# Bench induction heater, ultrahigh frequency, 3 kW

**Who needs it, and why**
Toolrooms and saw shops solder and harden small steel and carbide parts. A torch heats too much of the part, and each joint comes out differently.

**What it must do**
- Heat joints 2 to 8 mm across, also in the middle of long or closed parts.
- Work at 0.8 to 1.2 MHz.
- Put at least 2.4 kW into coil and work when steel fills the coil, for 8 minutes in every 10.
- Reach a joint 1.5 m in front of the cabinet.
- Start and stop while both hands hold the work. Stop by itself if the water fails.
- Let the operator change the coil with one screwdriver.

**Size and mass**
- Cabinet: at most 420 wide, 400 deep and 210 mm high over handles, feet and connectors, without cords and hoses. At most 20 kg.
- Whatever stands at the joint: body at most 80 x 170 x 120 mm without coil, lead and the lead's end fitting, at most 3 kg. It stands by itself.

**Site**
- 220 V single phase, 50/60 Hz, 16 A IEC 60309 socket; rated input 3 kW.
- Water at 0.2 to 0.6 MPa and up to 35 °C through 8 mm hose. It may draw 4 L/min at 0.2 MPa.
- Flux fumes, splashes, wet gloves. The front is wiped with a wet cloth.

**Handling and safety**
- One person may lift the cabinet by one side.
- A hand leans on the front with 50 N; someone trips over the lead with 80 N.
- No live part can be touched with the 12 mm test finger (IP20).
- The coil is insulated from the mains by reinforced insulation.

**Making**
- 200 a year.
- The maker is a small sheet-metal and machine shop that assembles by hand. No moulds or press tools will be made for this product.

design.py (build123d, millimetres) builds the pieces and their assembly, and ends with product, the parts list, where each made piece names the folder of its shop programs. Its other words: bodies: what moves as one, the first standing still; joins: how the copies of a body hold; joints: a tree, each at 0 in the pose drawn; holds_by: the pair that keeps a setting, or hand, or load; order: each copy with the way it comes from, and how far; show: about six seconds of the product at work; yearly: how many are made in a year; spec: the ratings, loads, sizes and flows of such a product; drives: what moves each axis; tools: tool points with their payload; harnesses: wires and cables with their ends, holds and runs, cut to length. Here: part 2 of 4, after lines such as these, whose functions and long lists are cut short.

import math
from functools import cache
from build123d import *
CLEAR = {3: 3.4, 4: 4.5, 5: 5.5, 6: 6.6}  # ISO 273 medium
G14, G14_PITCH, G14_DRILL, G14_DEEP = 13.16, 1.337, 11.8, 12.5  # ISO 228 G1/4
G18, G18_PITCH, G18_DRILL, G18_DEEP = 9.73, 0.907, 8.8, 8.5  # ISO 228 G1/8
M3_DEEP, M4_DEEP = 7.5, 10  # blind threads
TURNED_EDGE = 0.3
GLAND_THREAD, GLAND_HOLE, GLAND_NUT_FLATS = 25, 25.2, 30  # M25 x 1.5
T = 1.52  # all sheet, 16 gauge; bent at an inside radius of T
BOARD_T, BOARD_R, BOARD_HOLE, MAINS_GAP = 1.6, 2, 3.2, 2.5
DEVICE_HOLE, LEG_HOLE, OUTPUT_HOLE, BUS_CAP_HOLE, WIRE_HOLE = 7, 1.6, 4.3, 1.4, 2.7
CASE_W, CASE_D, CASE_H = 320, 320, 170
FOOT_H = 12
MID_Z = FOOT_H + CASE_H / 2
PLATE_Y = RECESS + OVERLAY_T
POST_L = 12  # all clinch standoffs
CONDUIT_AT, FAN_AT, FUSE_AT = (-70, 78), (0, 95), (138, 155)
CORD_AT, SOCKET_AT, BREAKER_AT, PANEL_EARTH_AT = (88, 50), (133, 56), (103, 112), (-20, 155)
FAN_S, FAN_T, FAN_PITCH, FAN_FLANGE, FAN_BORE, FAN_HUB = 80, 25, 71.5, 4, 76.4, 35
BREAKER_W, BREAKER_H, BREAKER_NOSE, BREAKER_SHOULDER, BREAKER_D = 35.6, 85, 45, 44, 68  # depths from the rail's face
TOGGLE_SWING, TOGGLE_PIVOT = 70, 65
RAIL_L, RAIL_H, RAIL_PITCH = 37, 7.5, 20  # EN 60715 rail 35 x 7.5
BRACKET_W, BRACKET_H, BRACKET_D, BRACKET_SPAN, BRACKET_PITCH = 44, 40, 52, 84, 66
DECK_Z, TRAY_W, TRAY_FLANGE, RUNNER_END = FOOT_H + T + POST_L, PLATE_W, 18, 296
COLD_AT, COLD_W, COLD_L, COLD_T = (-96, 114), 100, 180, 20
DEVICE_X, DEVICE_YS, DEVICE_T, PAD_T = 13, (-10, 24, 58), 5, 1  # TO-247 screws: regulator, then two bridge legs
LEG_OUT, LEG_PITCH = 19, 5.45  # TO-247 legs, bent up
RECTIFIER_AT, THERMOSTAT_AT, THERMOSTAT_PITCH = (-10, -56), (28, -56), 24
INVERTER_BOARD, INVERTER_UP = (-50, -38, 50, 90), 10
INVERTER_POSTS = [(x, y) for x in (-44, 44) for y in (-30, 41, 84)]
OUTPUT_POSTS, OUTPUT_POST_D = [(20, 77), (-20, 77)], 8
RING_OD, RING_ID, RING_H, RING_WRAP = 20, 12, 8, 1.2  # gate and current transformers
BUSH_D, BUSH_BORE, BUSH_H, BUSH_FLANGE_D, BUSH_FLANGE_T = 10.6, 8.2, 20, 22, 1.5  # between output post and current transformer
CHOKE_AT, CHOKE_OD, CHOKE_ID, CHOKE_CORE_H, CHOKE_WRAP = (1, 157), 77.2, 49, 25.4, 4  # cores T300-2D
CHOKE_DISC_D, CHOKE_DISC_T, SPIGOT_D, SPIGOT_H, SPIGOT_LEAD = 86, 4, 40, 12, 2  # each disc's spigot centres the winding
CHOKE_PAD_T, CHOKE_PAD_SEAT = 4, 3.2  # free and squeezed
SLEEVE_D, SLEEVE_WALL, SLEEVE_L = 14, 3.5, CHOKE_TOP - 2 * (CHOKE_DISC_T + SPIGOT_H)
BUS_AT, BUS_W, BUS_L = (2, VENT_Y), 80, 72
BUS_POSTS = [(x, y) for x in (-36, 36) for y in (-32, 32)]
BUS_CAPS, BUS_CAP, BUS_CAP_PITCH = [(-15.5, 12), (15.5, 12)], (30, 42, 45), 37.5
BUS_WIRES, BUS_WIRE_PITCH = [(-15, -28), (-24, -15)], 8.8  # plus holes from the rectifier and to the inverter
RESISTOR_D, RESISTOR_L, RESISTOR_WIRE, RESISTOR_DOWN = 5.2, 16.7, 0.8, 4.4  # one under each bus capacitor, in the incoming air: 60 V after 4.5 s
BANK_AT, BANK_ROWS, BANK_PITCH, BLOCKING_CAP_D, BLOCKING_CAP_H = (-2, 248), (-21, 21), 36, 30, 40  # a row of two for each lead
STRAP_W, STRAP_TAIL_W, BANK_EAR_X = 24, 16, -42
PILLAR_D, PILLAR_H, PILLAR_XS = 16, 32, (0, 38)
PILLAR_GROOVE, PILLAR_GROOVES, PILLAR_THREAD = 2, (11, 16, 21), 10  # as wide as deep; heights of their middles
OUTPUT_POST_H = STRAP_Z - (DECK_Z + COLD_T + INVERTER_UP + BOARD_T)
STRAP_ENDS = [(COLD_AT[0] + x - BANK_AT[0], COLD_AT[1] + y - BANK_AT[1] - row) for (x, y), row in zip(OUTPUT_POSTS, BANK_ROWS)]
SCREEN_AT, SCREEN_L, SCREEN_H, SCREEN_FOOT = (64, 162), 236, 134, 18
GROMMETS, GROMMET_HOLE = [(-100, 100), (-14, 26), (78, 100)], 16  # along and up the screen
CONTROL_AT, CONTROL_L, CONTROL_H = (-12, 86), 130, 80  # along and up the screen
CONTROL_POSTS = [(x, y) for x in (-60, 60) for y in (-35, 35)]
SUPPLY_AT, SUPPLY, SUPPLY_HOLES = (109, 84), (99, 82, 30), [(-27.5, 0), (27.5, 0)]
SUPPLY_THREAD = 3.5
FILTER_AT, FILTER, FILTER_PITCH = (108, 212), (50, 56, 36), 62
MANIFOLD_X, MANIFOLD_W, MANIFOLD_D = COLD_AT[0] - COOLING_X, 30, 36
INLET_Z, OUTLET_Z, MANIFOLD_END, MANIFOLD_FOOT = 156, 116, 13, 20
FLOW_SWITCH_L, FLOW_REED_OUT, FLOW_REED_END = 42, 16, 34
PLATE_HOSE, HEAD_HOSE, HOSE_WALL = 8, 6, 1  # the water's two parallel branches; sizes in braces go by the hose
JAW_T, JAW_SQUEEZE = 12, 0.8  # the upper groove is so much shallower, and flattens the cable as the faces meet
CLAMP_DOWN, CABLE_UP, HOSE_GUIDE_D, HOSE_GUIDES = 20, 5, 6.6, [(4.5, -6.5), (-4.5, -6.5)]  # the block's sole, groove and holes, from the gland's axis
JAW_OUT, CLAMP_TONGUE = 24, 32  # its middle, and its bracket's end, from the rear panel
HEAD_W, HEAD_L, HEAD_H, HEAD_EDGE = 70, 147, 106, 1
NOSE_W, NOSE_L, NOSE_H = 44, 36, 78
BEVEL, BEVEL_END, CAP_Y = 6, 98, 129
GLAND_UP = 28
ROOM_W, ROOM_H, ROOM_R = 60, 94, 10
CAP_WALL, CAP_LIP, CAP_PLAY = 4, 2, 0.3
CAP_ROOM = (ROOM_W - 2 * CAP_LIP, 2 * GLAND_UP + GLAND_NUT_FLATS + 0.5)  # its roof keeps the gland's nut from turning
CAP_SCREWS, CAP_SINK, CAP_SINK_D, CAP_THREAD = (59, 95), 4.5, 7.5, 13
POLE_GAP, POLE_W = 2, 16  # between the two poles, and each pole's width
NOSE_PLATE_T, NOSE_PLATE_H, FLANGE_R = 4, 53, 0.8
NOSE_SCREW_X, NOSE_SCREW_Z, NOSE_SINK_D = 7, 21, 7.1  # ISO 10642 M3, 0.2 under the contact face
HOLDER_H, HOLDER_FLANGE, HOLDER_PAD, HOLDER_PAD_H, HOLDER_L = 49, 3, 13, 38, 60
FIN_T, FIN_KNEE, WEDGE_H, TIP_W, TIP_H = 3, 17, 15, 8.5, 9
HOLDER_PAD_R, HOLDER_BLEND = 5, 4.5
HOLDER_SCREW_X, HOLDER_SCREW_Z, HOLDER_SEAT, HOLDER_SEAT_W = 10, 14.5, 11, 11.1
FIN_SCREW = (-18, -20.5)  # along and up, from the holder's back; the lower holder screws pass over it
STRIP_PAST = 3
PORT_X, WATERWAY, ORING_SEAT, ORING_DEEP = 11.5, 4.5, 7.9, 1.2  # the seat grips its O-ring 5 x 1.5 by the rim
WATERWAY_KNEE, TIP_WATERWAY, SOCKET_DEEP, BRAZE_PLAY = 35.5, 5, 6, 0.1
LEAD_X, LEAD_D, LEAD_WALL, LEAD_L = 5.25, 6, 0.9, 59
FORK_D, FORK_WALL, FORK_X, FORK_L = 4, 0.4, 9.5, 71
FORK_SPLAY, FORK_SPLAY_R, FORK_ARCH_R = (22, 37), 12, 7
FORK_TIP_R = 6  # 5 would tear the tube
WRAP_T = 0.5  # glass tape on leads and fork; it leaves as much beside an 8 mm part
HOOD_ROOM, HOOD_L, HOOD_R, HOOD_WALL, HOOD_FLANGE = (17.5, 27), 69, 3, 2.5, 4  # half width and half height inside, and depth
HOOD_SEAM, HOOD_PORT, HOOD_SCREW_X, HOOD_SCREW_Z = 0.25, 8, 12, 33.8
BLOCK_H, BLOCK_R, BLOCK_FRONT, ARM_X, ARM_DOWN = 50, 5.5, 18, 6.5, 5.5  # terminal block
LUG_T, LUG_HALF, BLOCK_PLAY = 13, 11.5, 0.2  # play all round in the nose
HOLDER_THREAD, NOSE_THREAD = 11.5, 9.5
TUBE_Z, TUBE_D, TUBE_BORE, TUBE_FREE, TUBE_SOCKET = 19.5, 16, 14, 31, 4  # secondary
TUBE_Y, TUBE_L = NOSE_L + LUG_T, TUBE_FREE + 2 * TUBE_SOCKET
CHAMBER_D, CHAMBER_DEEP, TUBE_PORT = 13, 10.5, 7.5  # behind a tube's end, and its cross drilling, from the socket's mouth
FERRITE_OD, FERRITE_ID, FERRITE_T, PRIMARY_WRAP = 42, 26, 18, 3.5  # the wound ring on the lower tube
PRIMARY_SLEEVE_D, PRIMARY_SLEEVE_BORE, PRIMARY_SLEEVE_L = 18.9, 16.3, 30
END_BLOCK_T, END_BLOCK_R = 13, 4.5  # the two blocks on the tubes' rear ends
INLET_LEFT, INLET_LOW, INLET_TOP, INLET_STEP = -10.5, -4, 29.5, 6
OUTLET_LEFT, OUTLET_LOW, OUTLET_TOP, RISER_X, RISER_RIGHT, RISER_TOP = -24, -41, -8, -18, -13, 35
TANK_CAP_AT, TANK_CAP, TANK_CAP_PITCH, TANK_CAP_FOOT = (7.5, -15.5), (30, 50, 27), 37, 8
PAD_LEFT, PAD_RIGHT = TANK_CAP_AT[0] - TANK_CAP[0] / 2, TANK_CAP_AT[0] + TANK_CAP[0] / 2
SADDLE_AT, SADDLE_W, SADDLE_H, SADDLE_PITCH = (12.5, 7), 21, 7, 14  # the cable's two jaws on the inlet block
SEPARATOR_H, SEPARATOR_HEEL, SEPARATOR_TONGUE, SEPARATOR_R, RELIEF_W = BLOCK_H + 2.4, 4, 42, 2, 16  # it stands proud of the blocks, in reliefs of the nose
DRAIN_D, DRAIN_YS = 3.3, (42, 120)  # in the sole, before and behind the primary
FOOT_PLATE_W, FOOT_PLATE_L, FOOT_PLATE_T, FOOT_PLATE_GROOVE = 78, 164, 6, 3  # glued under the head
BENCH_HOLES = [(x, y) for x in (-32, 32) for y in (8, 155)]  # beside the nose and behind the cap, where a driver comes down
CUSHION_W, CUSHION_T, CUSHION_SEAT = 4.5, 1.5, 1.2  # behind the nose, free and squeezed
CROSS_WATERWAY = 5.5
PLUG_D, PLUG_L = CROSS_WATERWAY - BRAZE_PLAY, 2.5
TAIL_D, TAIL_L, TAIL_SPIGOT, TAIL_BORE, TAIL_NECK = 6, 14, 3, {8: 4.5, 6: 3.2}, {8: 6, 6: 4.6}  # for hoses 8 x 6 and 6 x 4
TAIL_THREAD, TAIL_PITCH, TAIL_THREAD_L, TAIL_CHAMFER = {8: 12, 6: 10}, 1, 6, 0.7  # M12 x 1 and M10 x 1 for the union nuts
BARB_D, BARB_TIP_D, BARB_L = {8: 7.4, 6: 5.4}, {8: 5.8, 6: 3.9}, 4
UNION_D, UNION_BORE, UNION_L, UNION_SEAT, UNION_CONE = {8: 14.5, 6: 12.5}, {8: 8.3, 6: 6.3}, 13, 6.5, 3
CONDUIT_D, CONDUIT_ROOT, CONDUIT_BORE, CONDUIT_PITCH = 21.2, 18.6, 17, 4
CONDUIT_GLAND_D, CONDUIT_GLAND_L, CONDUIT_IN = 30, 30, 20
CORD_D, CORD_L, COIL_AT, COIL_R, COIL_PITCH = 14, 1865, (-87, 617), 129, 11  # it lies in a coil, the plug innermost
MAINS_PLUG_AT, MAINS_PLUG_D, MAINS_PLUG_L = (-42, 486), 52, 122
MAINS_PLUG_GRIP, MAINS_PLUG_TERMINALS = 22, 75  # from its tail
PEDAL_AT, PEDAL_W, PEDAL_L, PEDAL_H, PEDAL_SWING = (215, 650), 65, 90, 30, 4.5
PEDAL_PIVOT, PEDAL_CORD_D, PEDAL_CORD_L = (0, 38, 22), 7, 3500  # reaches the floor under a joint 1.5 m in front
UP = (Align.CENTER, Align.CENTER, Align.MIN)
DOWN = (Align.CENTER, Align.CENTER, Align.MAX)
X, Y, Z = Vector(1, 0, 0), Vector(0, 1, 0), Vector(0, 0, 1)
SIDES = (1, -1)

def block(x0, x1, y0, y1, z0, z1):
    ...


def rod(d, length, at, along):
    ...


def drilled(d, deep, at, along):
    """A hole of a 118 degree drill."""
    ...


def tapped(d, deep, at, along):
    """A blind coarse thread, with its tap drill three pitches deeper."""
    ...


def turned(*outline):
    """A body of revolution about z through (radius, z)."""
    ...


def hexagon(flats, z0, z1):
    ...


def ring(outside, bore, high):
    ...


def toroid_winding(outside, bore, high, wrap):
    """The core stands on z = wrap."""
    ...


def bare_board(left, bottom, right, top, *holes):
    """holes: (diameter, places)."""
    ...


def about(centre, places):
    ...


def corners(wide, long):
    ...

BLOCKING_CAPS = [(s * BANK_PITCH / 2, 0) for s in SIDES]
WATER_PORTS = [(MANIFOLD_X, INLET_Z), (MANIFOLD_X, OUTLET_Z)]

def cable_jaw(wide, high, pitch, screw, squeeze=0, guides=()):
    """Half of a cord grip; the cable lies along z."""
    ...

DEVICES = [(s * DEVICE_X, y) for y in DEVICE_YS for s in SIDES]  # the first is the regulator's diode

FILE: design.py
def make_hose_barb():
    barbs = [p for k in range(4) for p in ((4, 10.4 + 4.4 * k), (4.5, 10.4 + 4.4 * k))]
    with BuildPart() as barb:
        add(turned((0, -8), (G14 / 2 - 0.8, -8), (G14 / 2, -7.2), (G14 / 2, 3), (4, 3), *barbs, (3.9, 28), (0, 28)))
        add(hexagon(17, 0, 6))
        Hole(3)
    return barb.part


def make_flow_switch():
    """The water comes in at the far end, and leaves by the male thread."""
    with BuildPart() as switch:
        add(turned((0, -8), (G14 / 2 - 0.8, -8), (G14 / 2, -7.2), (G14 / 2, 0), (0, 0)))
        add([hexagon(19, 0, FLOW_SWITCH_L), block(0, FLOW_REED_OUT, -4, 4, 10, FLOW_REED_END)])
        Hole(4)
        add(rod(G14, 10, (0, 0, FLOW_SWITCH_L), -Z), mode=Mode.SUBTRACT)
    return switch.part


def make_pressure_switch():
    with BuildPart() as switch:
        add(turned((1.5, -7), (G18 / 2, -7), (G18 / 2, 8), (11, 8), (11, 26), (8, 30), (0, 30), (0, 4), (1.5, 4)))
        add(hexagon(17, 0, 8))
        add([block(-3.15, 3.15, y - 0.4, y + 0.4, 30, 38) for y in (-4.5, 4.5)])
    return switch.part


def make_thermostat():
    with BuildPart() as thermostat:
        with BuildSketch():
            SlotOverall(32, 8)
            Circle(9.5)
            with GridLocations(THERMOSTAT_PITCH, 0, 2, 1):
                Circle(CLEAR[3] / 2, mode=Mode.SUBTRACT)
        extrude(amount=0.8)
        add(turned((0, 0), (8.2, 0), (8.2, 4.5), (7.5, 4.5), (7.5, 11), (0, 11)))
        add([block(x - 0.4, x + 0.4, -3.15, 3.15, 11, 20) for x in (-6, 6)])
    return thermostat.part


# ================================================================ Power and control
def make_power_device():
    """TO-247 lying on its back, the screw at the origin, the legs bent up into the board."""
    with BuildPart() as device:
        add(block(-6, 15, -7.95, 7.95, 0, DEVICE_T))
        Hole(1.8)
        for y in (-LEG_PITCH, 0, LEG_PITCH):
            add([block(15, LEG_OUT + 0.3, y - 0.6, y + 0.6, 2.4, 3), block(LEG_OUT - 0.3, LEG_OUT + 0.3, y - 0.6, y + 0.6, 2.4, INVERTER_UP + BOARD_T)])
    return device.part


def make_ceramic_pad():
    with BuildPart() as pad:
        add(block(-9, 19, -11, 11, 0, PAD_T))
        Hole(1.7)
    return pad.part


def make_rectifier():
    with BuildPart() as rectifier:
        with BuildSketch():
            RectangleRounded(28.5, 28.5, 2)
            Circle(2.5, mode=Mode.SUBTRACT)
        extrude(amount=8)
        with GridLocations(18, 18, 2, 2):
            Box(6.3, 0.8, 20, align=UP)
    return rectifier.part


def make_inverter_board():
    legs = [(x + math.copysign(LEG_OUT, x), y + k * LEG_PITCH) for x, y in DEVICES for k in (-1, 0, 1)]
    return bare_board(*INVERTER_BOARD, (BOARD_HOLE, INVERTER_POSTS), (OUTPUT_HOLE, OUTPUT_POSTS), (DEVICE_HOLE, DEVICES), (LEG_HOLE, legs))


def make_bus_board():
    leads = [(x, y + s * BUS_CAP_PITCH / 2) for x, y in BUS_CAPS for s in SIDES]
    wires = [(x - k * BUS_WIRE_PITCH, y) for x, y in BUS_WIRES for k in (0, 1)]
    return bare_board(-BUS_W / 2, -BUS_L / 2, BUS_W / 2, BUS_L / 2, (BOARD_HOLE, BUS_POSTS), (BUS_CAP_HOLE, leads), (WIRE_HOLE, wires))


def make_control_board():
    return bare_board(-CONTROL_L / 2, -CONTROL_H / 2, CONTROL_L / 2, CONTROL_H / 2, (BOARD_HOLE, CONTROL_POSTS))


def make_bus_capacitor():
    with BuildPart() as capacitor:
        Box(*BUS_CAP, align=UP)
        fillet(capacitor.edges().filter_by(Axis.Z), 1.5)
        with GridLocations(0, BUS_CAP_PITCH, 1, 2):
            Cylinder(0.6, 4, align=DOWN)
    return capacitor.part


def make_bus_resistor():
    """It hangs under the bus board, whose lower face is z = 0; its ends are bent up to a capacitor's pins."""
    reach, wire, low = (BUS_CAP_PITCH - 1.2 - BRAZE_PLAY) / 2, RESISTOR_WIRE, -RESISTOR_DOWN
    with BuildPart() as resistor:
        add(rod(RESISTOR_D, RESISTOR_L, (0, -RESISTOR_L / 2, low), Y))
        add([block(-wire / 2, wire / 2, -reach, reach, low - wire / 2, low + wire / 2), *[block(-wire / 2, wire / 2, s * reach, s * (reach - wire), low - wire / 2, 0) for s in SIDES]])
    return resistor.part


def make_ring_core():
    return ring(RING_OD, RING_ID, RING_H)


def make_gate_winding():
    return toroid_winding(RING_OD, RING_ID, RING_H, RING_WRAP)


def make_sense_winding():
    return toroid_winding(RING_OD, RING_ID, RING_H, RING_WRAP / 2)


def make_sense_bush():
    """Reinforced insulation round the live post and over its pad: a wall of 1.2, and 8 of creepage at each end."""
    with BuildPart() as bush:
        Cylinder(BUSH_FLANGE_D / 2, BUSH_FLANGE_T, align=UP)
        Cylinder(BUSH_D / 2, BUSH_H, align=UP)
        chamfer(bush.edges().group_by(Axis.Z)[-1], TURNED_EDGE)
        Hole(BUSH_BORE / 2)
    return bush.part


def make_output_post():
    with BuildPart() as post:
        Cylinder(OUTPUT_POST_D / 2, OUTPUT_POST_H, align=UP)
        chamfer(post.edges().filter_by(GeomType.CIRCLE), TURNED_EDGE)
        add([tapped(4, M4_DEEP, (0, 0, 0), Z), tapped(4, M4_DEEP, (0, 0, OUTPUT_POST_H), -Z)], mode=Mode.SUBTRACT)
    return post.part


def make_choke_core():
    return ring(CHOKE_OD, CHOKE_ID, CHOKE_CORE_H)


def make_choke_winding():
    return toroid_winding(CHOKE_OD, CHOKE_ID, 2 * CHOKE_CORE_H, CHOKE_WRAP)


def make_choke_disc():
    with BuildPart() as disc:
        Cylinder(CHOKE_DISC_D / 2, CHOKE_DISC_T, align=UP)
        Cylinder(SPIGOT_D / 2, CHOKE_DISC_T + SPIGOT_H, align=UP)
        chamfer(disc.edges().group_by(Axis.Z)[-1], SPIGOT_LEAD)
        Hole(CLEAR[6] / 2)
    return disc.part


def make_choke_pad():
    """Silicone of 30 Shore A, in which the turns bed; the two clamp the choke with about 1.5 kN."""
    return ring(CHOKE_OD, CHOKE_ID, CHOKE_PAD_T)


def make_choke_sleeve():
    return ring(SLEEVE_D, SLEEVE_D - 2 * SLEEVE_WALL, SLEEVE_L)  # stops the discs once the pads are squeezed


def make_blocking_capacitor():
    with BuildPart() as capacitor:
        with Locations((0, 0, BLOCKING_CAP_H / 2)):
            Cylinder(BLOCKING_CAP_D / 2, BLOCKING_CAP_H - 6)
            fillet(capacitor.edges().filter_by(GeomType.CIRCLE), 3)
            Cylinder(6, BLOCKING_CAP_H)
        add([rod(4, 8, (0, 0, 0), Z), rod(4, 8, (0, 0, BLOCKING_CAP_H), -Z)], mode=Mode.SUBTRACT)
    return capacitor.part


def upper_strap(post):
    """Joins the tops of a row of capacitors to its output post."""
    with BuildPart() as strap:
        with BuildSketch():
            SlotCenterToCenter(BANK_PITCH, STRAP_W)
            SlotCenterPoint(((post[0] - BANK_PITCH / 2) / 2, post[1] / 2), post, STRAP_TAIL_W)
            with Locations(*BLOCKING_CAPS, post):
                Circle(CLEAR[4] / 2, mode=Mode.SUBTRACT)
        extrude(amount=T)
    return strap.part


def make_front_strap():
    return upper_strap(STRAP_ENDS[0])


def make_rear_strap():
    return upper_strap(STRAP_ENDS[1])


def make_lower_strap():
    """The head's side of a row, with an ear for its lead."""
    with BuildPart() as strap:
        with BuildSketch():
            SlotCenterToCenter(BANK_PITCH, STRAP_W)
            SlotCenterPoint(((BANK_EAR_X + PILLAR_XS[1]) / 2, 0), (BANK_EAR_X, 0), STRAP_TAIL_W)
            with Locations(*BLOCKING_CAPS, *[(x, 0) for x in (*PILLAR_XS, BANK_EAR_X)]):
                Circle(CLEAR[4] / 2, mode=Mode.SUBTRACT)
        extrude(amount=T)
    return strap.part


def make_bank_pillar():
    with BuildPart() as pillar:
        Cylinder(PILLAR_D / 2, PILLAR_H, align=UP)
        chamfer(pillar.edges().filter_by(GeomType.CIRCLE), TURNED_EDGE)
        with Locations(*[(0, 0, z - PILLAR_GROOVE / 2) for z in PILLAR_GROOVES]):  # grooves lengthen the creepage path
            add(ring(PILLAR_D + 1, PILLAR_D - 2 * PILLAR_GROOVE, PILLAR_GROOVE), mode=Mode.SUBTRACT)
        add([tapped(4, PILLAR_THREAD, (0, 0, 0), Z), tapped(4, PILLAR_THREAD, (0, 0, PILLAR_H), -Z)], mode=Mode.SUBTRACT)
    return pillar.part


TERMINAL_PITCH, TERMINAL_ROW, TERMINAL_STEP = 9.5, -14.25, 17  # five in a row: L, N, earth, minus, plus


def make_supply():
    """Its terminals are at +x."""
    long, wide, high = SUPPLY
    middle = (long - TERMINAL_STEP) / 2
    with BuildPart() as supply:
        Box(long, wide, 1.5, align=UP)
        add(block(-long / 2, long / 2 - TERMINAL_STEP, -wide / 2, wide / 2, 0, high))
        with Locations((middle - 1, TERMINAL_ROW)):
            Box(TERMINAL_STEP - 2, 5 * TERMINAL_PITCH + 1.5, high - 13, align=UP)
            with GridLocations(0, TERMINAL_PITCH, 1, 6):
                Box(TERMINAL_STEP - 2, 1.5, high - 5, align=UP)
        with Locations((middle, TERMINAL_ROW, high - 10.5)), GridLocations(0, TERMINAL_PITCH, 1, 5):
            Cylinder(0.35 * TERMINAL_PITCH, 2.5, align=DOWN)
            Box(0.6 * TERMINAL_PITCH, 1, 1.6, mode=Mode.SUBTRACT)
        add(rod(5, 4, (long / 2 - TERMINAL_STEP, wide / 2 - 5, high / 2), X))  # trims the output
        with Locations((-TERMINAL_STEP / 2, 0, high)), GridLocations(8, 8, 8, 8):
            Cylinder(2.5, 2, mode=Mode.SUBTRACT)
        add([rod(3, SUPPLY_THREAD, at, Z) for at in SUPPLY_HOLES], mode=Mode.SUBTRACT)
    return supply.part


def make_terminal_cover():
    long, _, high = SUPPLY
    sides = [TERMINAL_ROW + s * (5 * TERMINAL_PITCH + 1.5) / 2 for s in SIDES]
    with BuildPart() as cover:
        add([block(long / 2 - TERMINAL_STEP + 0.3, long / 2, *sides, high - 1.7, high - 0.5), block(long / 2 - 1.2, long / 2, *sides, high - 7.5, high - 0.5)])
    return cover.part


FILTER_TAB_X, FILTER_TAB_Z, TAB_L = 14, 24, 9


def make_line_filter():
    with BuildPart() as case:
        Box(*FILTER, align=UP)
        fillet(case.edges().filter_by(Axis.Z), 3)
        with BuildSketch():
            RectangleRounded(FILTER_PITCH + 10, 24, 4)
            with GridLocations(FILTER_PITCH, 0, 2, 1):
                Circle(CLEAR[4] / 2, mode=Mode.SUBTRACT)
        extrude(amount=1)
        with Locations((0, 0, FILTER_TAB_Z)), GridLocations(2 * FILTER_TAB_X, 0, 2, 1):
            Box(6.3, FILTER[1] + 2 * TAB_L, 0.8)
    return case.part


# ================================================================ Bought units of the rear panel: z points out of the cabinet
def make_rail():
    """EN 60715 35 x 7.5; its face is z = 0."""
    with BuildPart() as rail:
        with BuildSketch(Plane.YZ):
            Polygon((0, -RAIL_H), (13.5, -RAIL_H), (13.5, -1), (17.5, -1), (17.5, 0), (12.5, 0), (12.5, 1 - RAIL_H), (0, 1 - RAIL_H), align=None)
            mirror(about=Plane.YZ)
        extrude(amount=RAIL_L / 2, both=True)
        with GridLocations(RAIL_PITCH, 0, 2, 1):
            Hole(2)  # clinch studs M4
    return rail.part


def make_breaker():
    with BuildPart() as case:
        with Locations((0, 0, -5.5)):
            Box(BREAKER_W, BREAKER_H, BREAKER_SHOULDER + 5.5, align=UP)
        Box(BREAKER_W, BREAKER_NOSE, BREAKER_D, align=UP)
        Box(BREAKER_W, 32, 5.5, align=DOWN, mode=Mode.SUBTRACT)
        Box(BREAKER_W, 35.2, 1.2, align=DOWN, mode=Mode.SUBTRACT)  # its lips take the rail
        with Locations((0, 0, 24)), GridLocations(BREAKER_W / 2, BREAKER_H, 2, 2):
            Box(8, 16, 8, mode=Mode.SUBTRACT)  # terminals
        with Locations((0, 0, BREAKER_SHOULDER)), GridLocations(BREAKER_W / 2, BREAKER_H - 16, 2, 2):
            Cylinder(3.5, 8, align=DOWN, mode=Mode.SUBTRACT)  # their screws, which the panel covers
            Box(6, 1, 9.5, align=DOWN, mode=Mode.SUBTRACT)
        with Locations((0, 0, BREAKER_D)):
            Box(28.4, 16, 18, mode=Mode.SUBTRACT)
        add(rod(3, BREAKER_W, (-BREAKER_W / 2, 0, TOGGLE_PIVOT), X))
    return case.part


def make_breaker_toggle():
    with BuildPart() as toggle:
        with BuildSketch(Plane.YZ):
            with Locations((0, TOGGLE_PIVOT)):
                Circle(5.5)
                Rectangle(4, 15, rotation=TOGGLE_SWING / 2, align=(Align.CENTER, Align.MIN))
                Circle(1.55, mode=Mode.SUBTRACT)
        extrude(amount=14, both=True)
    return toggle.part


def make_fan_frame():
    """The outlet face is z = 0."""
    with BuildPart() as frame:
        with BuildSketch(Plane.XY, Plane.XY.offset(FAN_T - FAN_FLANGE)):
            RectangleRounded(FAN_S, FAN_S, 3.5)
        extrude(amount=FAN_FLANGE)
        Cylinder(FAN_S / 2 - 0.2, FAN_T, align=UP)
        Hole(FAN_BORE / 2)
        with GridLocations(FAN_PITCH, FAN_PITCH, 2, 2):
            Hole(2.15)
        with PolarLocations(0, 2, angular_range=180):
            Box(FAN_BORE + 1, 4.2, 3, align=UP)
        add(turned((0, 0), (FAN_HUB / 2, 0), (FAN_HUB / 2, 3), (12, 3), (12, 18), (0, 18)))  # the motor's stator
    return frame.part


def make_fan_rotor():
    low, high, tip = 3.4, FAN_T - 0.5, FAN_BORE / 2 - 1
    with BuildPart() as blade:
        for r, lean in ((FAN_HUB / 2 - 4, 48), (tip + 2, 36)):
            c, s = math.cos(math.radians(lean)), math.sin(math.radians(lean))
            half = (high - low) / s * (0.3 if r < tip else 0.44)
            with BuildSketch(Plane((r, 0, (low + high) / 2), (0, c, s), X)):
                with BuildLine():
                    ThreePointArc((-half, 0), (0, half * 0.14 + 1), (half, 0))
                    ThreePointArc((half, 0), (0, half * 0.14), (-half, 0))
                make_face()
        loft()
        add(rod(2 * tip, high - low, (0, 0, low), Z), mode=Mode.INTERSECT)
    with BuildPart() as rotor:
        add(rod(FAN_HUB, high - low, (0, 0, low), Z))
        fillet(rotor.edges().group_by(Axis.Z)[-1], 1.4)
        add([blade.part.rotate(Axis.Z, 360 / 7 * k) for k in range(7)])
        add(rod(24.2, 18.2, (0, 0, 0), Z), mode=Mode.SUBTRACT)
    return rotor.part


def make_fuse_holder():
    with BuildPart() as holder:
        add(turned((0, -26), (5, -26), (5, -10), (6, -10), (6, 0), (7.5, 0), (7.5, 3), (6, 3), (6, 11), (0, 11)))
        add([block(-2.4, 2.4, y - 0.25, y + 0.25, -26, -33) for y in (-3.5, 3.5)])
    return holder.part


def make_pedal_socket():
    """GX16: its flange lies behind the panel, under z = 0."""
    with BuildPart() as socket:
        add(turned((0, -7.5), (8, -7.5), (8, -2.5), (9.5, -2.5), (9.5, 0), (8, 0), (8, 11.5), (6.6, 11.5), (6.6, 1), (0, 1)))
        add([rod(2, 21.5, (s * 3.8, 0, -12), Z) for s in SIDES])
    return socket.part


def make_pedal_plug():
    with BuildPart() as plug:
        add(turned((0, 1), (6.45, 1), (6.45, 11.7), (8, 11.7), (8, 4.5), (9.5, 4.5), (9.5, 15), (8.5, 15), (8.5, 29), (5.5, 32), (5.5, 40), (0, 40)))
        add([rod(2.1, 10, (s * 3.8, 0, 1), Z) for s in SIDES], mode=Mode.SUBTRACT)
    return plug.part


def make_cord_gland():
    with BuildPart() as gland:
        add(turned((0, -9), (GLAND_THREAD / 2, -9), (GLAND_THREAD / 2, 8), (14.4, 8), (14.4, 22), (13, 27), (10, 30), (0, 30)))
        add([hexagon(30, 0, 7), hexagon(30, 8, 19)])
        Hole(CORD_D / 2)
        add(rod(17.8, 16, (0, 0, -9), Z), mode=Mode.SUBTRACT)
    return gland.part


def make_conduit_gland():
    r, end = CONDUIT_GLAND_D / 2, CONDUIT_GLAND_L
    with BuildPart() as gland:
        add(turned((0, -10), (GLAND_THREAD / 2, -10), (GLAND_THREAD / 2, 0), (r, 0), (r, end - 7), (r - 2, end - 5), (r - 2, end - 4), (r - 0.5, end - 4), (r - 0.5, end - 1), (r - 1.5, end), (0, end)))
        add(hexagon(CONDUIT_GLAND_D + 2, 0, 5))
        Hole(10)
        add(rod(CONDUIT_D + 0.1, CONDUIT_IN, (0, 0, end), -Z), mode=Mode.SUBTRACT)
        catch = end - CONDUIT_IN + 3 * CONDUIT_PITCH  # snaps into the third groove
        add(turned((CONDUIT_D / 2 + 0.1, catch - 0.95), (CONDUIT_D / 2 + 0.1, catch + 0.95), (CONDUIT_D / 2 - 0.6, catch + 0.4), (CONDUIT_D / 2 - 0.6, catch - 0.4)))
    return gland.part


def make_mains_plug():
    """IEC 60309, 16 A, 2P+E; the cord enters at z = 0."""
    r, end = MAINS_PLUG_D / 2, MAINS_PLUG_L
    with BuildPart() as plug:
        add(turned((0, 0), (14, 0), (16, 20), (20, 22), (r, 50), (r, end - 37), (21.75, end - 37), (21.75, end), (19, end), (19, end - 37), (0, end - 37)))
        with Locations((0, 0, end - 37)), PolarLocations(8.75, 3):
            Cylinder(2.5, 35, align=UP)
        add(rod(7, 36, (8.75, 0, end - 37), Z))
        add([rod(CORD_D, MAINS_PLUG_GRIP, (0, 0, 0), Z), rod(34, MAINS_PLUG_TERMINALS - MAINS_PLUG_GRIP, (0, 0, MAINS_PLUG_GRIP), Z)], mode=Mode.SUBTRACT)
    return plug.part


def make_pedal_base():
    with BuildPart() as base:
        Box(PEDAL_W, 114, 3, align=UP)
        fillet(base.edges().filter_by(Axis.Z), 6)
        with Locations((0, 1, 0)):
            Box(PEDAL_W - 7, PEDAL_L - 8, PEDAL_H - 11, align=UP)  # the switch's housing
        with Locations((0, PEDAL_PIVOT[1], 0)):
            Box(PEDAL_W - 16, 7, PEDAL_H - 4.8, align=UP)
        add([rod(4, PEDAL_W - 1, Vector(PEDAL_PIVOT) - X * (PEDAL_W - 1) / 2, X), rod(12, 16, (0, 37, 10), Y), rod(PEDAL_CORD_D, 34, (0, 37, 10), Y)])
        with GridLocations(51, 102, 2, 2):
            Hole(2.25)
    return base.part


def make_pedal_tread():
    with BuildPart() as tread:
        with Locations((0, 0, PEDAL_H - 15)):
            Box(PEDAL_W, PEDAL_L, 14, align=UP)
            fillet(tread.edges().filter_by(Axis.Z), 5)
            fillet(tread.edges().group_by(Axis.Z)[-1], 2)
            with Locations((0, 2.5, 0)):
                Box(PEDAL_W - 5, PEDAL_L, 11, align=UP, mode=Mode.SUBTRACT)
        with Locations((0, -PEDAL_L / 8, PEDAL_H - 1.5)), GridLocations(0, 7.5, 1, 7):
            Box(PEDAL_W - 14, 2.5, 1.5, align=UP)
        add(rod(4.2, PEDAL_W, Vector(PEDAL_PIVOT) - X * PEDAL_W / 2, X), mode=Mode.SUBTRACT)
    return tread.part


def make_grommet():
    """The panel lies under z = 0."""
    with BuildPart() as grommet:
        with Locations((0, 0, 1), (0, 0, -2.5)):
            Cylinder(10.5, 2)
        fillet(grommet.edges(), 0.8)
        Cylinder(GROMMET_HOLE / 2, 1.5, align=DOWN)
        Hole(6)
        fillet(grommet.edges().filter_by(GeomType.CIRCLE).filter_by(lambda e: abs(e.radius - 6) < 0.01), 0.4)
    return grommet.part


# ================================================================ Head
def across(y):
    """The plane across the head at y: x to the right, y up, z toward the coil."""
    return Plane.XZ.offset(-y)


POLE_IN, POLE_OUT = POLE_GAP / 2, POLE_GAP / 2 + POLE_W


def make_head_housing():
    with BuildPart() as housing:
        for y, wide, high in ((0, NOSE_W, NOSE_H), (NOSE_L, HEAD_W, HEAD_H)):
            with BuildSketch(across(y)):
                Rectangle(wide, high)
        loft(ruled=True)
        add(block(-HEAD_W / 2, HEAD_W / 2, NOSE_L, CAP_Y, -HEAD_H / 2, HEAD_H / 2))
        for size, end in ((HEAD_EDGE, CAP_Y), (BEVEL, BEVEL_END)):
            with BuildSketch(across(end)), GridLocations(HEAD_W, HEAD_H, 2, 2):
                RegularPolygon(size, 4)
            extrude(amount=end, mode=Mode.SUBTRACT)
        for x, z in corners(HEAD_W, HEAD_H):  # the bevels run out in the cutter's cone, short of the cap's screws
            add(Solid.make_cone(BEVEL, 0, BEVEL, Plane((x, BEVEL_END, z), x_dir=(x, 0, 0), z_dir=(0, 0, -z))), mode=Mode.SUBTRACT)
        with BuildSketch(across(CAP_Y)):
            RectangleRounded(ROOM_W, ROOM_H, ROOM_R)
        extrude(amount=CAP_Y - NOSE_L + CUSHION_SEAT, mode=Mode.SUBTRACT)
        with BuildSketch(across(NOSE_L)):
            RectangleRounded(2 * (POLE_OUT + BLOCK_PLAY), BLOCK_H + 2 * BLOCK_PLAY, BLOCK_R + BLOCK_PLAY)
            RectangleRounded(RELIEF_W, SEPARATOR_H + 2 * BLOCK_PLAY, BLOCK_R + BLOCK_PLAY)
        extrude(amount=NOSE_L, mode=Mode.SUBTRACT)
        add([rod(DRAIN_D, HEAD_H - ROOM_H, (0, y, -HEAD_H / 2), Z) for y in DRAIN_YS], mode=Mode.SUBTRACT)
        add([tapped(4, CAP_THREAD, (x, CAP_Y, z), -Y) for x, z in corners(*CAP_SCREWS)], mode=Mode.SUBTRACT)
        add([tapped(4, M4_DEEP, (x, 0, z), Y) for x, z in corners(2 * HOOD_SCREW_X, 2 * HOOD_SCREW_Z)], mode=Mode.SUBTRACT)
    return housing.part


def make_head_cap():
    """Its joint face is y = 0."""
    long = HEAD_L - CAP_Y
    with BuildPart() as cap:
        add(block(-HEAD_W / 2, HEAD_W / 2, 0, long, -HEAD_H / 2, HEAD_H / 2))
        chamfer(cap.edges().filter_by(Axis.Y), HEAD_EDGE)
        chamfer(cap.faces().sort_by(Axis.Y)[-1].edges(), HEAD_EDGE)
        with BuildSketch(across(0)):  # the lip that centres it in the housing
            RectangleRounded(ROOM_W - CAP_PLAY, ROOM_H - CAP_PLAY, ROOM_R)
        extrude(amount=CAP_LIP)
        with BuildSketch(across(long - CAP_WALL)):
            RectangleRounded(*CAP_ROOM, ROOM_R - CAP_LIP)
        extrude(amount=long, mode=Mode.SUBTRACT)
        add(rod(GLAND_HOLE, CAP_WALL, (0, long, GLAND_UP), -Y), mode=Mode.SUBTRACT)
        with Locations(Plane((0, long, 0), x_dir=X, z_dir=Y)), GridLocations(*CAP_SCREWS, 2, 2):
            CounterBoreHole(CLEAR[4] / 2, CAP_SINK_D / 2, CAP_SINK)
    return cap.part


def make_foot_plate():
    """Its top is z = 0, and it begins under the nose's face. The grooves lead the drains' water out to the sides."""
    with BuildPart() as plate:
        add(block(-FOOT_PLATE_W / 2, FOOT_PLATE_W / 2, 0, FOOT_PLATE_L, -FOOT_PLATE_T, 0))
        fillet(plate.edges().filter_by(Axis.Z), 3)
        add([block(-FOOT_PLATE_W, FOOT_PLATE_W, y - FOOT_PLATE_GROOVE, y + FOOT_PLATE_GROOVE, -FOOT_PLATE_GROOVE, FOOT_PLATE_GROOVE) for y in DRAIN_YS], mode=Mode.SUBTRACT)
        add([rod(CLEAR[5], FOOT_PLATE_T, (*at, 0), -Z) for at in BENCH_HOLES], mode=Mode.SUBTRACT)
    return plate.part


def tube_seat(at, along):
    """A blind socket for a secondary tube, and the water's chamber behind it."""
    return [rod(TUBE_D + BRAZE_PLAY, TUBE_SOCKET, at, along), rod(CHAMBER_D, CHAMBER_DEEP, at, along)]


# Cross drillings, each shut by a plug: depth, mouth and way
BLOCK_DRILLINGS = [(TUBE_Z + LUG_HALF, (PORT_X, TUBE_Y - TUBE_PORT, TUBE_Z + LUG_HALF), -Z), (POLE_OUT - 5, (POLE_OUT, TUBE_Y - TUBE_PORT, TUBE_Z), -X)]
ARM_WATERWAY_L = TUBE_Y - TUBE_PORT + 0.5


def make_terminal_block():
    """The right one, on the upper tube; the left is the same piece turned over. It is cut away beside its arm, to keep the nose light."""
    with BuildPart() as terminal:
        with BuildSketch(across(NOSE_L)):
            RectangleRounded(2 * POLE_OUT, BLOCK_H, BLOCK_R)
        extrude(amount=NOSE_L)
        split(bisect_by=Plane.YZ.offset(POLE_IN))
        add([block(0, ARM_X, BLOCK_FRONT, NOSE_L, -BLOCK_H, BLOCK_H), block(0, POLE_OUT, BLOCK_FRONT, NOSE_L, -BLOCK_H, -ARM_DOWN)], mode=Mode.SUBTRACT)
        with BuildSketch(across(TUBE_Y)):  # the lug bears on its cushion behind the nose
            Polygon((ARM_X, -ARM_DOWN), (POLE_OUT, -ARM_DOWN), (POLE_OUT, TUBE_Z + LUG_HALF), (-LUG_HALF, TUBE_Z + LUG_HALF), (-LUG_HALF, TUBE_Z - LUG_HALF), (ARM_X, TUBE_Z - LUG_HALF), align=None)
        extrude(amount=LUG_T)
        add(tube_seat((0, TUBE_Y, TUBE_Z), -Y), mode=Mode.SUBTRACT)
        add(drilled(WATERWAY, ARM_WATERWAY_L, (PORT_X, 0, 0), Y), mode=Mode.SUBTRACT)  # within the O-ring's bore
        for drilling in BLOCK_DRILLINGS:
            add(drilled(CROSS_WATERWAY, *drilling), mode=Mode.SUBTRACT)
        for s in SIDES:
            add([tapped(4, HOLDER_THREAD, (HOLDER_SCREW_X, 0, s * HOLDER_SCREW_Z), Y), tapped(3, NOSE_THREAD, (NOSE_SCREW_X, 0, s * NOSE_SCREW_Z), Y)], mode=Mode.SUBTRACT)
    return terminal.part


SEPARATOR_HALF = [(BLOCK_PLAY - NOSE_PLATE_T, SEPARATOR_TONGUE / 2), (0, SEPARATOR_TONGUE / 2), (0, SEPARATOR_H / 2), (NOSE_L - BLOCK_PLAY, SEPARATOR_H / 2)]
HEEL_FRONT = BLOCK_FRONT + BLOCK_PLAY


def make_pole_separator():
    """Keeps the terminal blocks apart, and flux and spatter from the primary; x runs back from the nose's face.
    Its tongue keeps water out of the slot between the nose plates, and its heel is caught between a block's front part and the lugs."""
    with BuildPart() as separator:
        with BuildSketch() as outline:
            Polygon(*[(x, -y) for x, y in SEPARATOR_HALF], *reversed(SEPARATOR_HALF), align=None)
            fillet([outline.vertices().sort_by_distance((0, s * SEPARATOR_TONGUE / 2, 0))[0] for s in SIDES], SEPARATOR_R)
        extrude(amount=SEPARATOR_HEEL)
        add(block(-NOSE_PLATE_T, HEEL_FRONT, -SEPARATOR_H, SEPARATOR_H, POLE_GAP, SEPARATOR_HEEL), mode=Mode.SUBTRACT)
    return separator.part


def make_nose_cushion():
    """Gives way between lug and housing, so that the nose plate always seats on its terminal block."""
    with BuildPart() as cushion:
        with BuildSketch():
            Rectangle(LUG_HALF + POLE_OUT, CUSHION_W, align=Align.MAX)
        extrude(amount=CUSHION_T)
    return cushion.part


def make_secondary_tube():
    return ring(TUBE_D, TUBE_BORE, TUBE_L)


TANK_CAP_SCREWS = about(TANK_CAP_AT, [(0, s * TANK_CAP_PITCH / 2) for s in SIDES])
SADDLE_SCREWS = [(SADDLE_AT[0] + s * SADDLE_PITCH / 2, SADDLE_AT[1], INLET_TOP) for s in SIDES]
RISER_L, TAIL_SOCKET = (RISER_TOP - OUTLET_LOW + 1) / 2, END_BLOCK_T - TUBE_PORT + 1  # the riser is drilled from both ends
OUTLET_DRILLINGS = [(-OUTLET_LEFT - 5, (OUTLET_LEFT, TUBE_PORT, -TUBE_Z), X), (RISER_L, (RISER_X, TUBE_PORT, RISER_TOP), -Z), (RISER_L, (RISER_X, TUBE_PORT, OUTLET_LOW), Z)]

def make_inlet_block():
    """On the upper tube: it takes the water in, and carries and cools one foot of the tank capacitor."""
    with BuildPart() as inlet:
        add(block(INLET_LEFT, PAD_RIGHT, 0, END_BLOCK_T, INLET_LOW, INLET_TOP))
        add(block(INLET_LEFT, PAD_LEFT, INLET_STEP, END_BLOCK_T, INLET_LOW, INLET_TOP), mode=Mode.SUBTRACT)  # keeps clear of the outlet's union nut
        add([rod(TUBE_D + BRAZE_PLAY, TUBE_SOCKET, (0, 0, TUBE_Z), Y), rod(TAIL_D + BRAZE_PLAY, END_BLOCK_T, (0, 0, TUBE_Z), Y)], mode=Mode.SUBTRACT)
        with Locations(across(0)), Locations(TANK_CAP_SCREWS[0]):
            Hole(3)  # M6
        add([tapped(3, M3_DEEP, at, -Z) for at in SADDLE_SCREWS], mode=Mode.SUBTRACT)
    return inlet.part


def make_outlet_block():
    """On the lower tube, under the capacitor's other foot; its riser leads the water up to the level of the conduit."""
    with BuildPart() as outlet:
        with BuildSketch(across(END_BLOCK_T)) as outline:
            Polygon((OUTLET_LEFT, OUTLET_LOW), (PAD_RIGHT, OUTLET_LOW), (PAD_RIGHT, OUTLET_TOP), (RISER_RIGHT, OUTLET_TOP), (RISER_RIGHT, RISER_TOP), (OUTLET_LEFT, RISER_TOP), align=None)
            fillet(outline.vertices().sort_by_distance((RISER_RIGHT, OUTLET_TOP, 0))[0], END_BLOCK_R)
            with Locations(TANK_CAP_SCREWS[1]):
                Circle(3, mode=Mode.SUBTRACT)  # M6
        extrude(amount=END_BLOCK_T)
        add(tube_seat((0, 0, -TUBE_Z), Y), mode=Mode.SUBTRACT)
        add(drilled(TAIL_D + BRAZE_PLAY, TAIL_SOCKET, (RISER_X, END_BLOCK_T, GLAND_UP), -Y), mode=Mode.SUBTRACT)
        for drilling in OUTLET_DRILLINGS:
            add(drilled(CROSS_WATERWAY, *drilling), mode=Mode.SUBTRACT)
    return outlet.part


def make_tank_capacitor():
    """Its two copper feet stand on z = 0, and take both its current and its heat."""
    wide, long, high = TANK_CAP
    with BuildPart() as capacitor:
        with Locations((0, 0, 1)):
            Box(wide, 2 * TANK_CAP_PITCH - long, high - 1, align=UP)
        fillet(capacitor.edges().filter_by(Axis.Y).group_by(Axis.Z)[-1], 4)
        with GridLocations(0, TANK_CAP_PITCH, 1, 2):
            Box(wide, long - TANK_CAP_PITCH, TANK_CAP_FOOT, align=UP)
            Hole(CLEAR[6] / 2)
    return capacitor.part


def make_cable_seat():
    return cable_jaw(SADDLE_W, SADDLE_H, SADDLE_PITCH, 3)


def make_cable_saddle():
    """Presses the cable's jacket into the seat, so that no pull reaches the primary's joints."""
    return cable_jaw(SADDLE_W, SADDLE_H, SADDLE_PITCH, 3, JAW_SQUEEZE)


def make_passage_plug():
    with BuildPart() as plug:
        Cylinder(PLUG_D / 2, PLUG_L, align=UP)
        chamfer(plug.edges().group_by(Axis.Z)[-1], TURNED_EDGE)
    return plug.part


def barbed_tail(hose):
    with BuildPart() as tail:
        Cylinder(TAIL_THREAD[hose] / 2, TAIL_THREAD_L, align=UP)
        chamfer(tail.edges().sort_by(Axis.Z)[-1], TAIL_CHAMFER)
        Cylinder(TAIL_D / 2, TAIL_SPIGOT, align=DOWN)
        Cylinder(TAIL_NECK[hose] / 2, TAIL_L - BARB_L, align=UP)
        with Locations((0, 0, TAIL_L)):
            Cone(BARB_D[hose] / 2, BARB_TIP_D[hose] / 2, BARB_L, align=DOWN)
        Hole(TAIL_BORE[hose] / 2)
    return tail.part


def make_hose_tail():
    return barbed_tail(PLATE_HOSE)


def make_small_hose_tail():
    return barbed_tail(HEAD_HOSE)


def make_union_nut(hose):
    """Its cone squeezes the hose's wall from 0.85 to 0.6 on the tail's barb, with a turn of thread in hand."""
    with BuildPart() as nut:
        Cylinder(UNION_D[hose] / 2, UNION_L, align=UP)
        chamfer(nut.edges().group_by(Axis.Z)[-1], 1.5)
        with PolarLocations(UNION_D[hose] / 2, 18):  # the knurl
            Cylinder(0.4, UNION_L, align=UP, mode=Mode.SUBTRACT)
        Cylinder(TAIL_THREAD[hose] / 2, UNION_SEAT, align=UP, mode=Mode.SUBTRACT)
        with Locations((0, 0, UNION_SEAT)):
            Cone(TAIL_THREAD[hose] / 2 - TAIL_PITCH, UNION_BORE[hose] / 2, UNION_CONE, align=UP, mode=Mode.SUBTRACT)
        Hole(UNION_BORE[hose] / 2)
    return nut.part


def make_ferrite_ring():
    return ring(FERRITE_OD, FERRITE_ID, FERRITE_T)


def make_primary():
    """One dry layer round the ferrite ring; the lower tube through its eye is the secondary's one turn."""
    return toroid_winding(FERRITE_OD, FERRITE_ID, FERRITE_T, PRIMARY_WRAP)


def make_primary_sleeve():
    return ring(PRIMARY_SLEEVE_D, PRIMARY_SLEEVE_BORE, PRIMARY_SLEEVE_L)


# ================================================================ Coil
def make_nose_plate():
    with BuildPart() as plate:
        with BuildSketch(across(0)):
            with Locations((POLE_IN + POLE_W / 2, 0)):
                RectangleRounded(POLE_W, NOSE_PLATE_H, FLANGE_R)
            with Locations((PORT_X, 0)):
                Circle(WATERWAY / 2, mode=Mode.SUBTRACT)
            with Locations(*[(HOLDER_SCREW_X, s * HOLDER_SCREW_Z) for s in SIDES]):
                Circle(CLEAR[4] / 2, mode=Mode.SUBTRACT)
        extrude(amount=NOSE_PLATE_T)
        add([rod(ORING_SEAT, ORING_DEEP, (PORT_X, 0, 0), -Y), rod(ORING_SEAT, ORING_DEEP, (PORT_X, -NOSE_PLATE_T, 0), Y)], mode=Mode.SUBTRACT)
        with Locations(across(-NOSE_PLATE_T)), Locations(*[(NOSE_SCREW_X, s * NOSE_SCREW_Z) for s in SIDES]):
            CounterSinkHole(CLEAR[3] / 2, NOSE_SINK_D / 2, counter_sink_angle=90)
    return plate.part


def fin_outline(past=0):
    """Seen from the side; past lengthens its tip."""
    upper = [(0, HOLDER_H / 2), (-FIN_KNEE, HOLDER_H / 2), (-HOLDER_L, TIP_H / 2)] + [(-HOLDER_L - past, TIP_H / 2 - past)] * bool(past)
    return upper + [(y, -z) for y, z in reversed(upper)]


SLANT = Vector(LEAD_X - PORT_X, -WATERWAY_KNEE, 0)  # the waterway from the port to the lead's axis
TIP_WATERWAY_L = HOLDER_L - WATERWAY_KNEE + 2


def holder_half(fin_hole):
    """The right half; its back is y = 0."""
    fin_face, pad_flat = POLE_IN + FIN_T, HOLDER_PAD_H / 2 - HOLDER_PAD_R
    with BuildPart() as holder:
        with BuildSketch(Plane.YZ.offset(POLE_IN)) as wedge:
            Polygon((0, 0), (0, pad_flat), (-HOLDER_PAD, pad_flat), (-HOLDER_PAD, WEDGE_H / 2), (-HOLDER_L, TIP_H / 2), (-HOLDER_L, 0), align=None)
            fillet(wedge.vertices().sort_by_distance((-HOLDER_PAD, WEDGE_H / 2, 0))[0], HOLDER_BLEND)
            mirror(about=Plane.XZ)
        extrude(amount=POLE_W)
        with BuildSketch():  # its slope to the tip
            Polygon((POLE_OUT, -HOLDER_PAD), (POLE_IN + TIP_W, -HOLDER_L), (POLE_OUT, -HOLDER_L), align=None)
        extrude(amount=HOLDER_H / 2, both=True, mode=Mode.SUBTRACT)
        with BuildSketch(across(0)) as pad:
            Polygon((POLE_IN, 0), (POLE_OUT, 0), (POLE_OUT, HOLDER_PAD_H / 2), (fin_face, HOLDER_PAD_H / 2), (fin_face, HOLDER_H / 2), (POLE_IN, HOLDER_H / 2), align=None)
            for x, r in ((POLE_OUT, HOLDER_PAD_R), (fin_face, HOLDER_BLEND)):
                fillet(pad.vertices().sort_by_distance((x, HOLDER_PAD_H / 2, 0))[0], r)
            mirror(about=Plane.XZ)
        extrude(amount=HOLDER_PAD)
        with BuildSketch(across(0)) as foot, Locations((POLE_IN, 0)):
            Rectangle(POLE_W, HOLDER_H, align=(Align.MIN, Align.CENTER))
            fillet(foot.vertices().group_by(Axis.X)[-1], FLANGE_R)
        extrude(amount=HOLDER_FLANGE)
        with BuildSketch(Plane.YZ.offset(POLE_IN)):
            Polygon(*fin_outline(), align=None)
            with Locations(FIN_SCREW):
                Circle(fin_hole / 2, mode=Mode.SUBTRACT)
        extrude(amount=FIN_T)
        with BuildSketch(across(-HOLDER_SEAT)):  # the screws' seats, open to the pad's ends
            for s in SIDES:
                SlotCenterPoint((HOLDER_SCREW_X, s * HOLDER_H / 2), (HOLDER_SCREW_X, s * HOLDER_SCREW_Z), HOLDER_SEAT_W)
        extrude(amount=HOLDER_L, mode=Mode.SUBTRACT)
        add([rod(CLEAR[4], HOLDER_SEAT, (HOLDER_SCREW_X, 0, s * HOLDER_SCREW_Z), -Y) for s in SIDES], mode=Mode.SUBTRACT)
        tip = (LEAD_X, -HOLDER_L, 0)
        add([rod(LEAD_D + BRAZE_PLAY, SOCKET_DEEP, tip, Y), drilled(TIP_WATERWAY, TIP_WATERWAY_L, tip, Y)], mode=Mode.SUBTRACT)
        add(drilled(WATERWAY, SLANT.length + 1, Vector(PORT_X, 0, 0) - SLANT.normalized(), SLANT), mode=Mode.SUBTRACT)
    return holder.part


def make_right_holder():
    return holder_half(3)  # M3 for the nylon screw


def make_left_holder():
    with BuildPart() as holder:
        mirror(holder_half(CLEAR[3]), about=Plane.YZ)
    return holder.part


def make_insulating_strip():
    with BuildPart() as strip:
        with BuildSketch():
            Polygon(*fin_outline(STRIP_PAST), align=None)
            with Locations(FIN_SCREW):
                Circle(CLEAR[3] / 2, mode=Mode.SUBTRACT)
        extrude(amount=POLE_GAP)
    return strip.part


def make_hood_half():
    """The right one; the left is the same piece turned over. It covers nose plate and holder, and stops short of the middle, so that drips run out."""
    wide, high = HOOD_ROOM
    with BuildPart() as hood:
        add(block(HOOD_SEAM, wide + HOOD_WALL, -HOOD_L - HOOD_WALL, 0, -high - HOOD_WALL, high + HOOD_WALL))
        add(block(HOOD_SEAM, NOSE_W / 2, -HOOD_FLANGE, 0, -NOSE_H / 2, NOSE_H / 2))
        with BuildSketch(Plane.YZ):
            RectangleRounded(2 * HOOD_L, 2 * high, HOOD_R)
        extrude(amount=wide, mode=Mode.SUBTRACT)
        with BuildSketch(across(0)):  # for the leads
            SlotCenterPoint((0, 0), (LEAD_X, 0), HOOD_PORT)
        extrude(amount=2 * HOOD_L, mode=Mode.SUBTRACT)
        add([rod(CLEAR[4], HOOD_FLANGE, (HOOD_SCREW_X, 0, s * HOOD_SCREW_Z), -Y) for s in SIDES], mode=Mode.SUBTRACT)
    return hood.part


def make_lead_wrap():
    """Tape from the holder's braze over the fork's, and on over the fork's own tape."""
    r, braze, start, stop = LEAD_D / 2, FORK_D / 2 + 1.1, SOCKET_DEEP + 3, LEAD_L + 5
    return turned((r, start), (r + WRAP_T, start), (r + WRAP_T, LEAD_L), (braze + WRAP_T, LEAD_L), (braze + WRAP_T, stop), (braze, stop), (braze, LEAD_L), (r, LEAD_L))


def make_lead():
    return ring(LEAD_D, LEAD_D - 2 * LEAD_WALL, LEAD_L)


def fork_path(start=0):
    """Out along one prong, down round its tip, back to the arch, and home by the other prong; the ends are at y = -start."""
    lean = math.asin((FORK_X - FORK_ARCH_R) / (2 * FORK_TIP_R))
    drop, arch = 2 * FORK_TIP_R * math.cos(lean), -FORK_L + 3 * FORK_ARCH_R
    with BuildLine() as path:
        FilletPolyline((LEAD_X, -start), (LEAD_X, -FORK_SPLAY[0]), (FORK_X, -FORK_SPLAY[1]), (FORK_X, -FORK_L), radius=FORK_SPLAY_R)
        TangentArc((FORK_X, -FORK_L, 0), (FORK_ARCH_R, -FORK_L, -drop), tangent=-Y)
        Line((FORK_ARCH_R, -FORK_L, -drop), (FORK_ARCH_R, arch, -drop))
        mirror(about=Plane.YZ)
        TangentArc((FORK_ARCH_R, arch, -drop), (-FORK_ARCH_R, arch, -drop), tangent=Y)
    return path.wire()


def fork_tube(outside, bore, start=0):
    path = fork_path(start)
    with BuildPart() as tube:
        with BuildSketch(Plane(path @ 0, z_dir=path % 0)):
            Circle(outside / 2)
            Circle(bore / 2, mode=Mode.SUBTRACT)
        sweep(path=path)
    return tube.part


def make_fork():
    return fork_tube(FORK_D, FORK_D - 2 * FORK_WALL)


def make_fork_wrap():
    """Tape, from one braze to the other."""
    return fork_tube(FORK_D + 2 * WRAP_T, FORK_D + BRAZE_PLAY, SOCKET_DEEP + 3)


def make_braze_ring(d):
    """A ring of silver filler, as it has flowed round a tube."""
    return turned((d / 2, 0), (d / 2 + 1.1, 0), (d / 2 + 1, 1.2), (d / 2 + 0.2, 3), (d / 2, 3))


# ================================================================ Where the modules stand
def spot(at, way, across_way=None):
    """A place whose z points along way."""
    return Plane(at, x_dir=across_way or (Y if abs(way.X) > 0.5 else X), z_dir=way).location


def outside(at):
    """On the rear panel's outer face, pointing out."""
    return spot((at[0], CASE_D, at[1]), Y, -X)


def inside(at):
    """On the rear panel's inner face, pointing in."""
    return spot((at[0], CASE_D - T, at[1]), -Y)


def lift(z):
    return Pos(0, 0, z)


def point(place, *at):
    return [round(v, 3) for v in (place * Pos(*at)).position]


def heading(place, way):
    return [round(v, 5) for v in (place * Pos(way)).position - place.position]


OVER = Rot(180, 0, 0)
CASE, DECK = lift(FOOT_H), lift(DECK_Z)
FRONT = spot((0, PLATE_Y, MID_Z), -Y)
COLD = DECK * Pos(*COLD_AT)
COLD_TOP = COLD * lift(COLD_T)
INVERTER_TOP = COLD_TOP * lift(INVERTER_UP + BOARD_T)
CHOKE = DECK * Pos(*CHOKE_AT)
BUS_TOP = DECK * Pos(*BUS_AT, POST_L - T + BOARD_T)
BANK = DECK * Pos(*BANK_AT, PILLAR_H)
ROWS = [BANK * Pos(0, y) for y in BANK_ROWS]
AUXILIARY = DECK * Pos(*SUPPLY_AT) * Rot(0, 0, 90)
SCREEN = DECK * Pos(*SCREEN_AT)
SCREEN_BACK = SCREEN * spot((-T, 0, 0), X)
CONTROL = SCREEN_BACK * Pos(*CONTROL_AT)
RAIL = outside(BREAKER_AT) * lift(RAIL_H - BRACKET_D - T)
MANIFOLD = inside(WATER_PORTS[1])
PRESSURE_SWITCH = inside(WATER_PORTS[0]) * spot((MANIFOLD_W / 2, 0, MANIFOLD_D / 2), X)
FLOW_SWITCH = MANIFOLD * spot((0, -MANIFOLD_FOOT, MANIFOLD_D / 2), -Y)
CLAMP = inside(CONDUIT_AT) * lift(JAW_OUT)
CLAMP_AXIS = CLAMP * Pos(0, CABLE_UP)
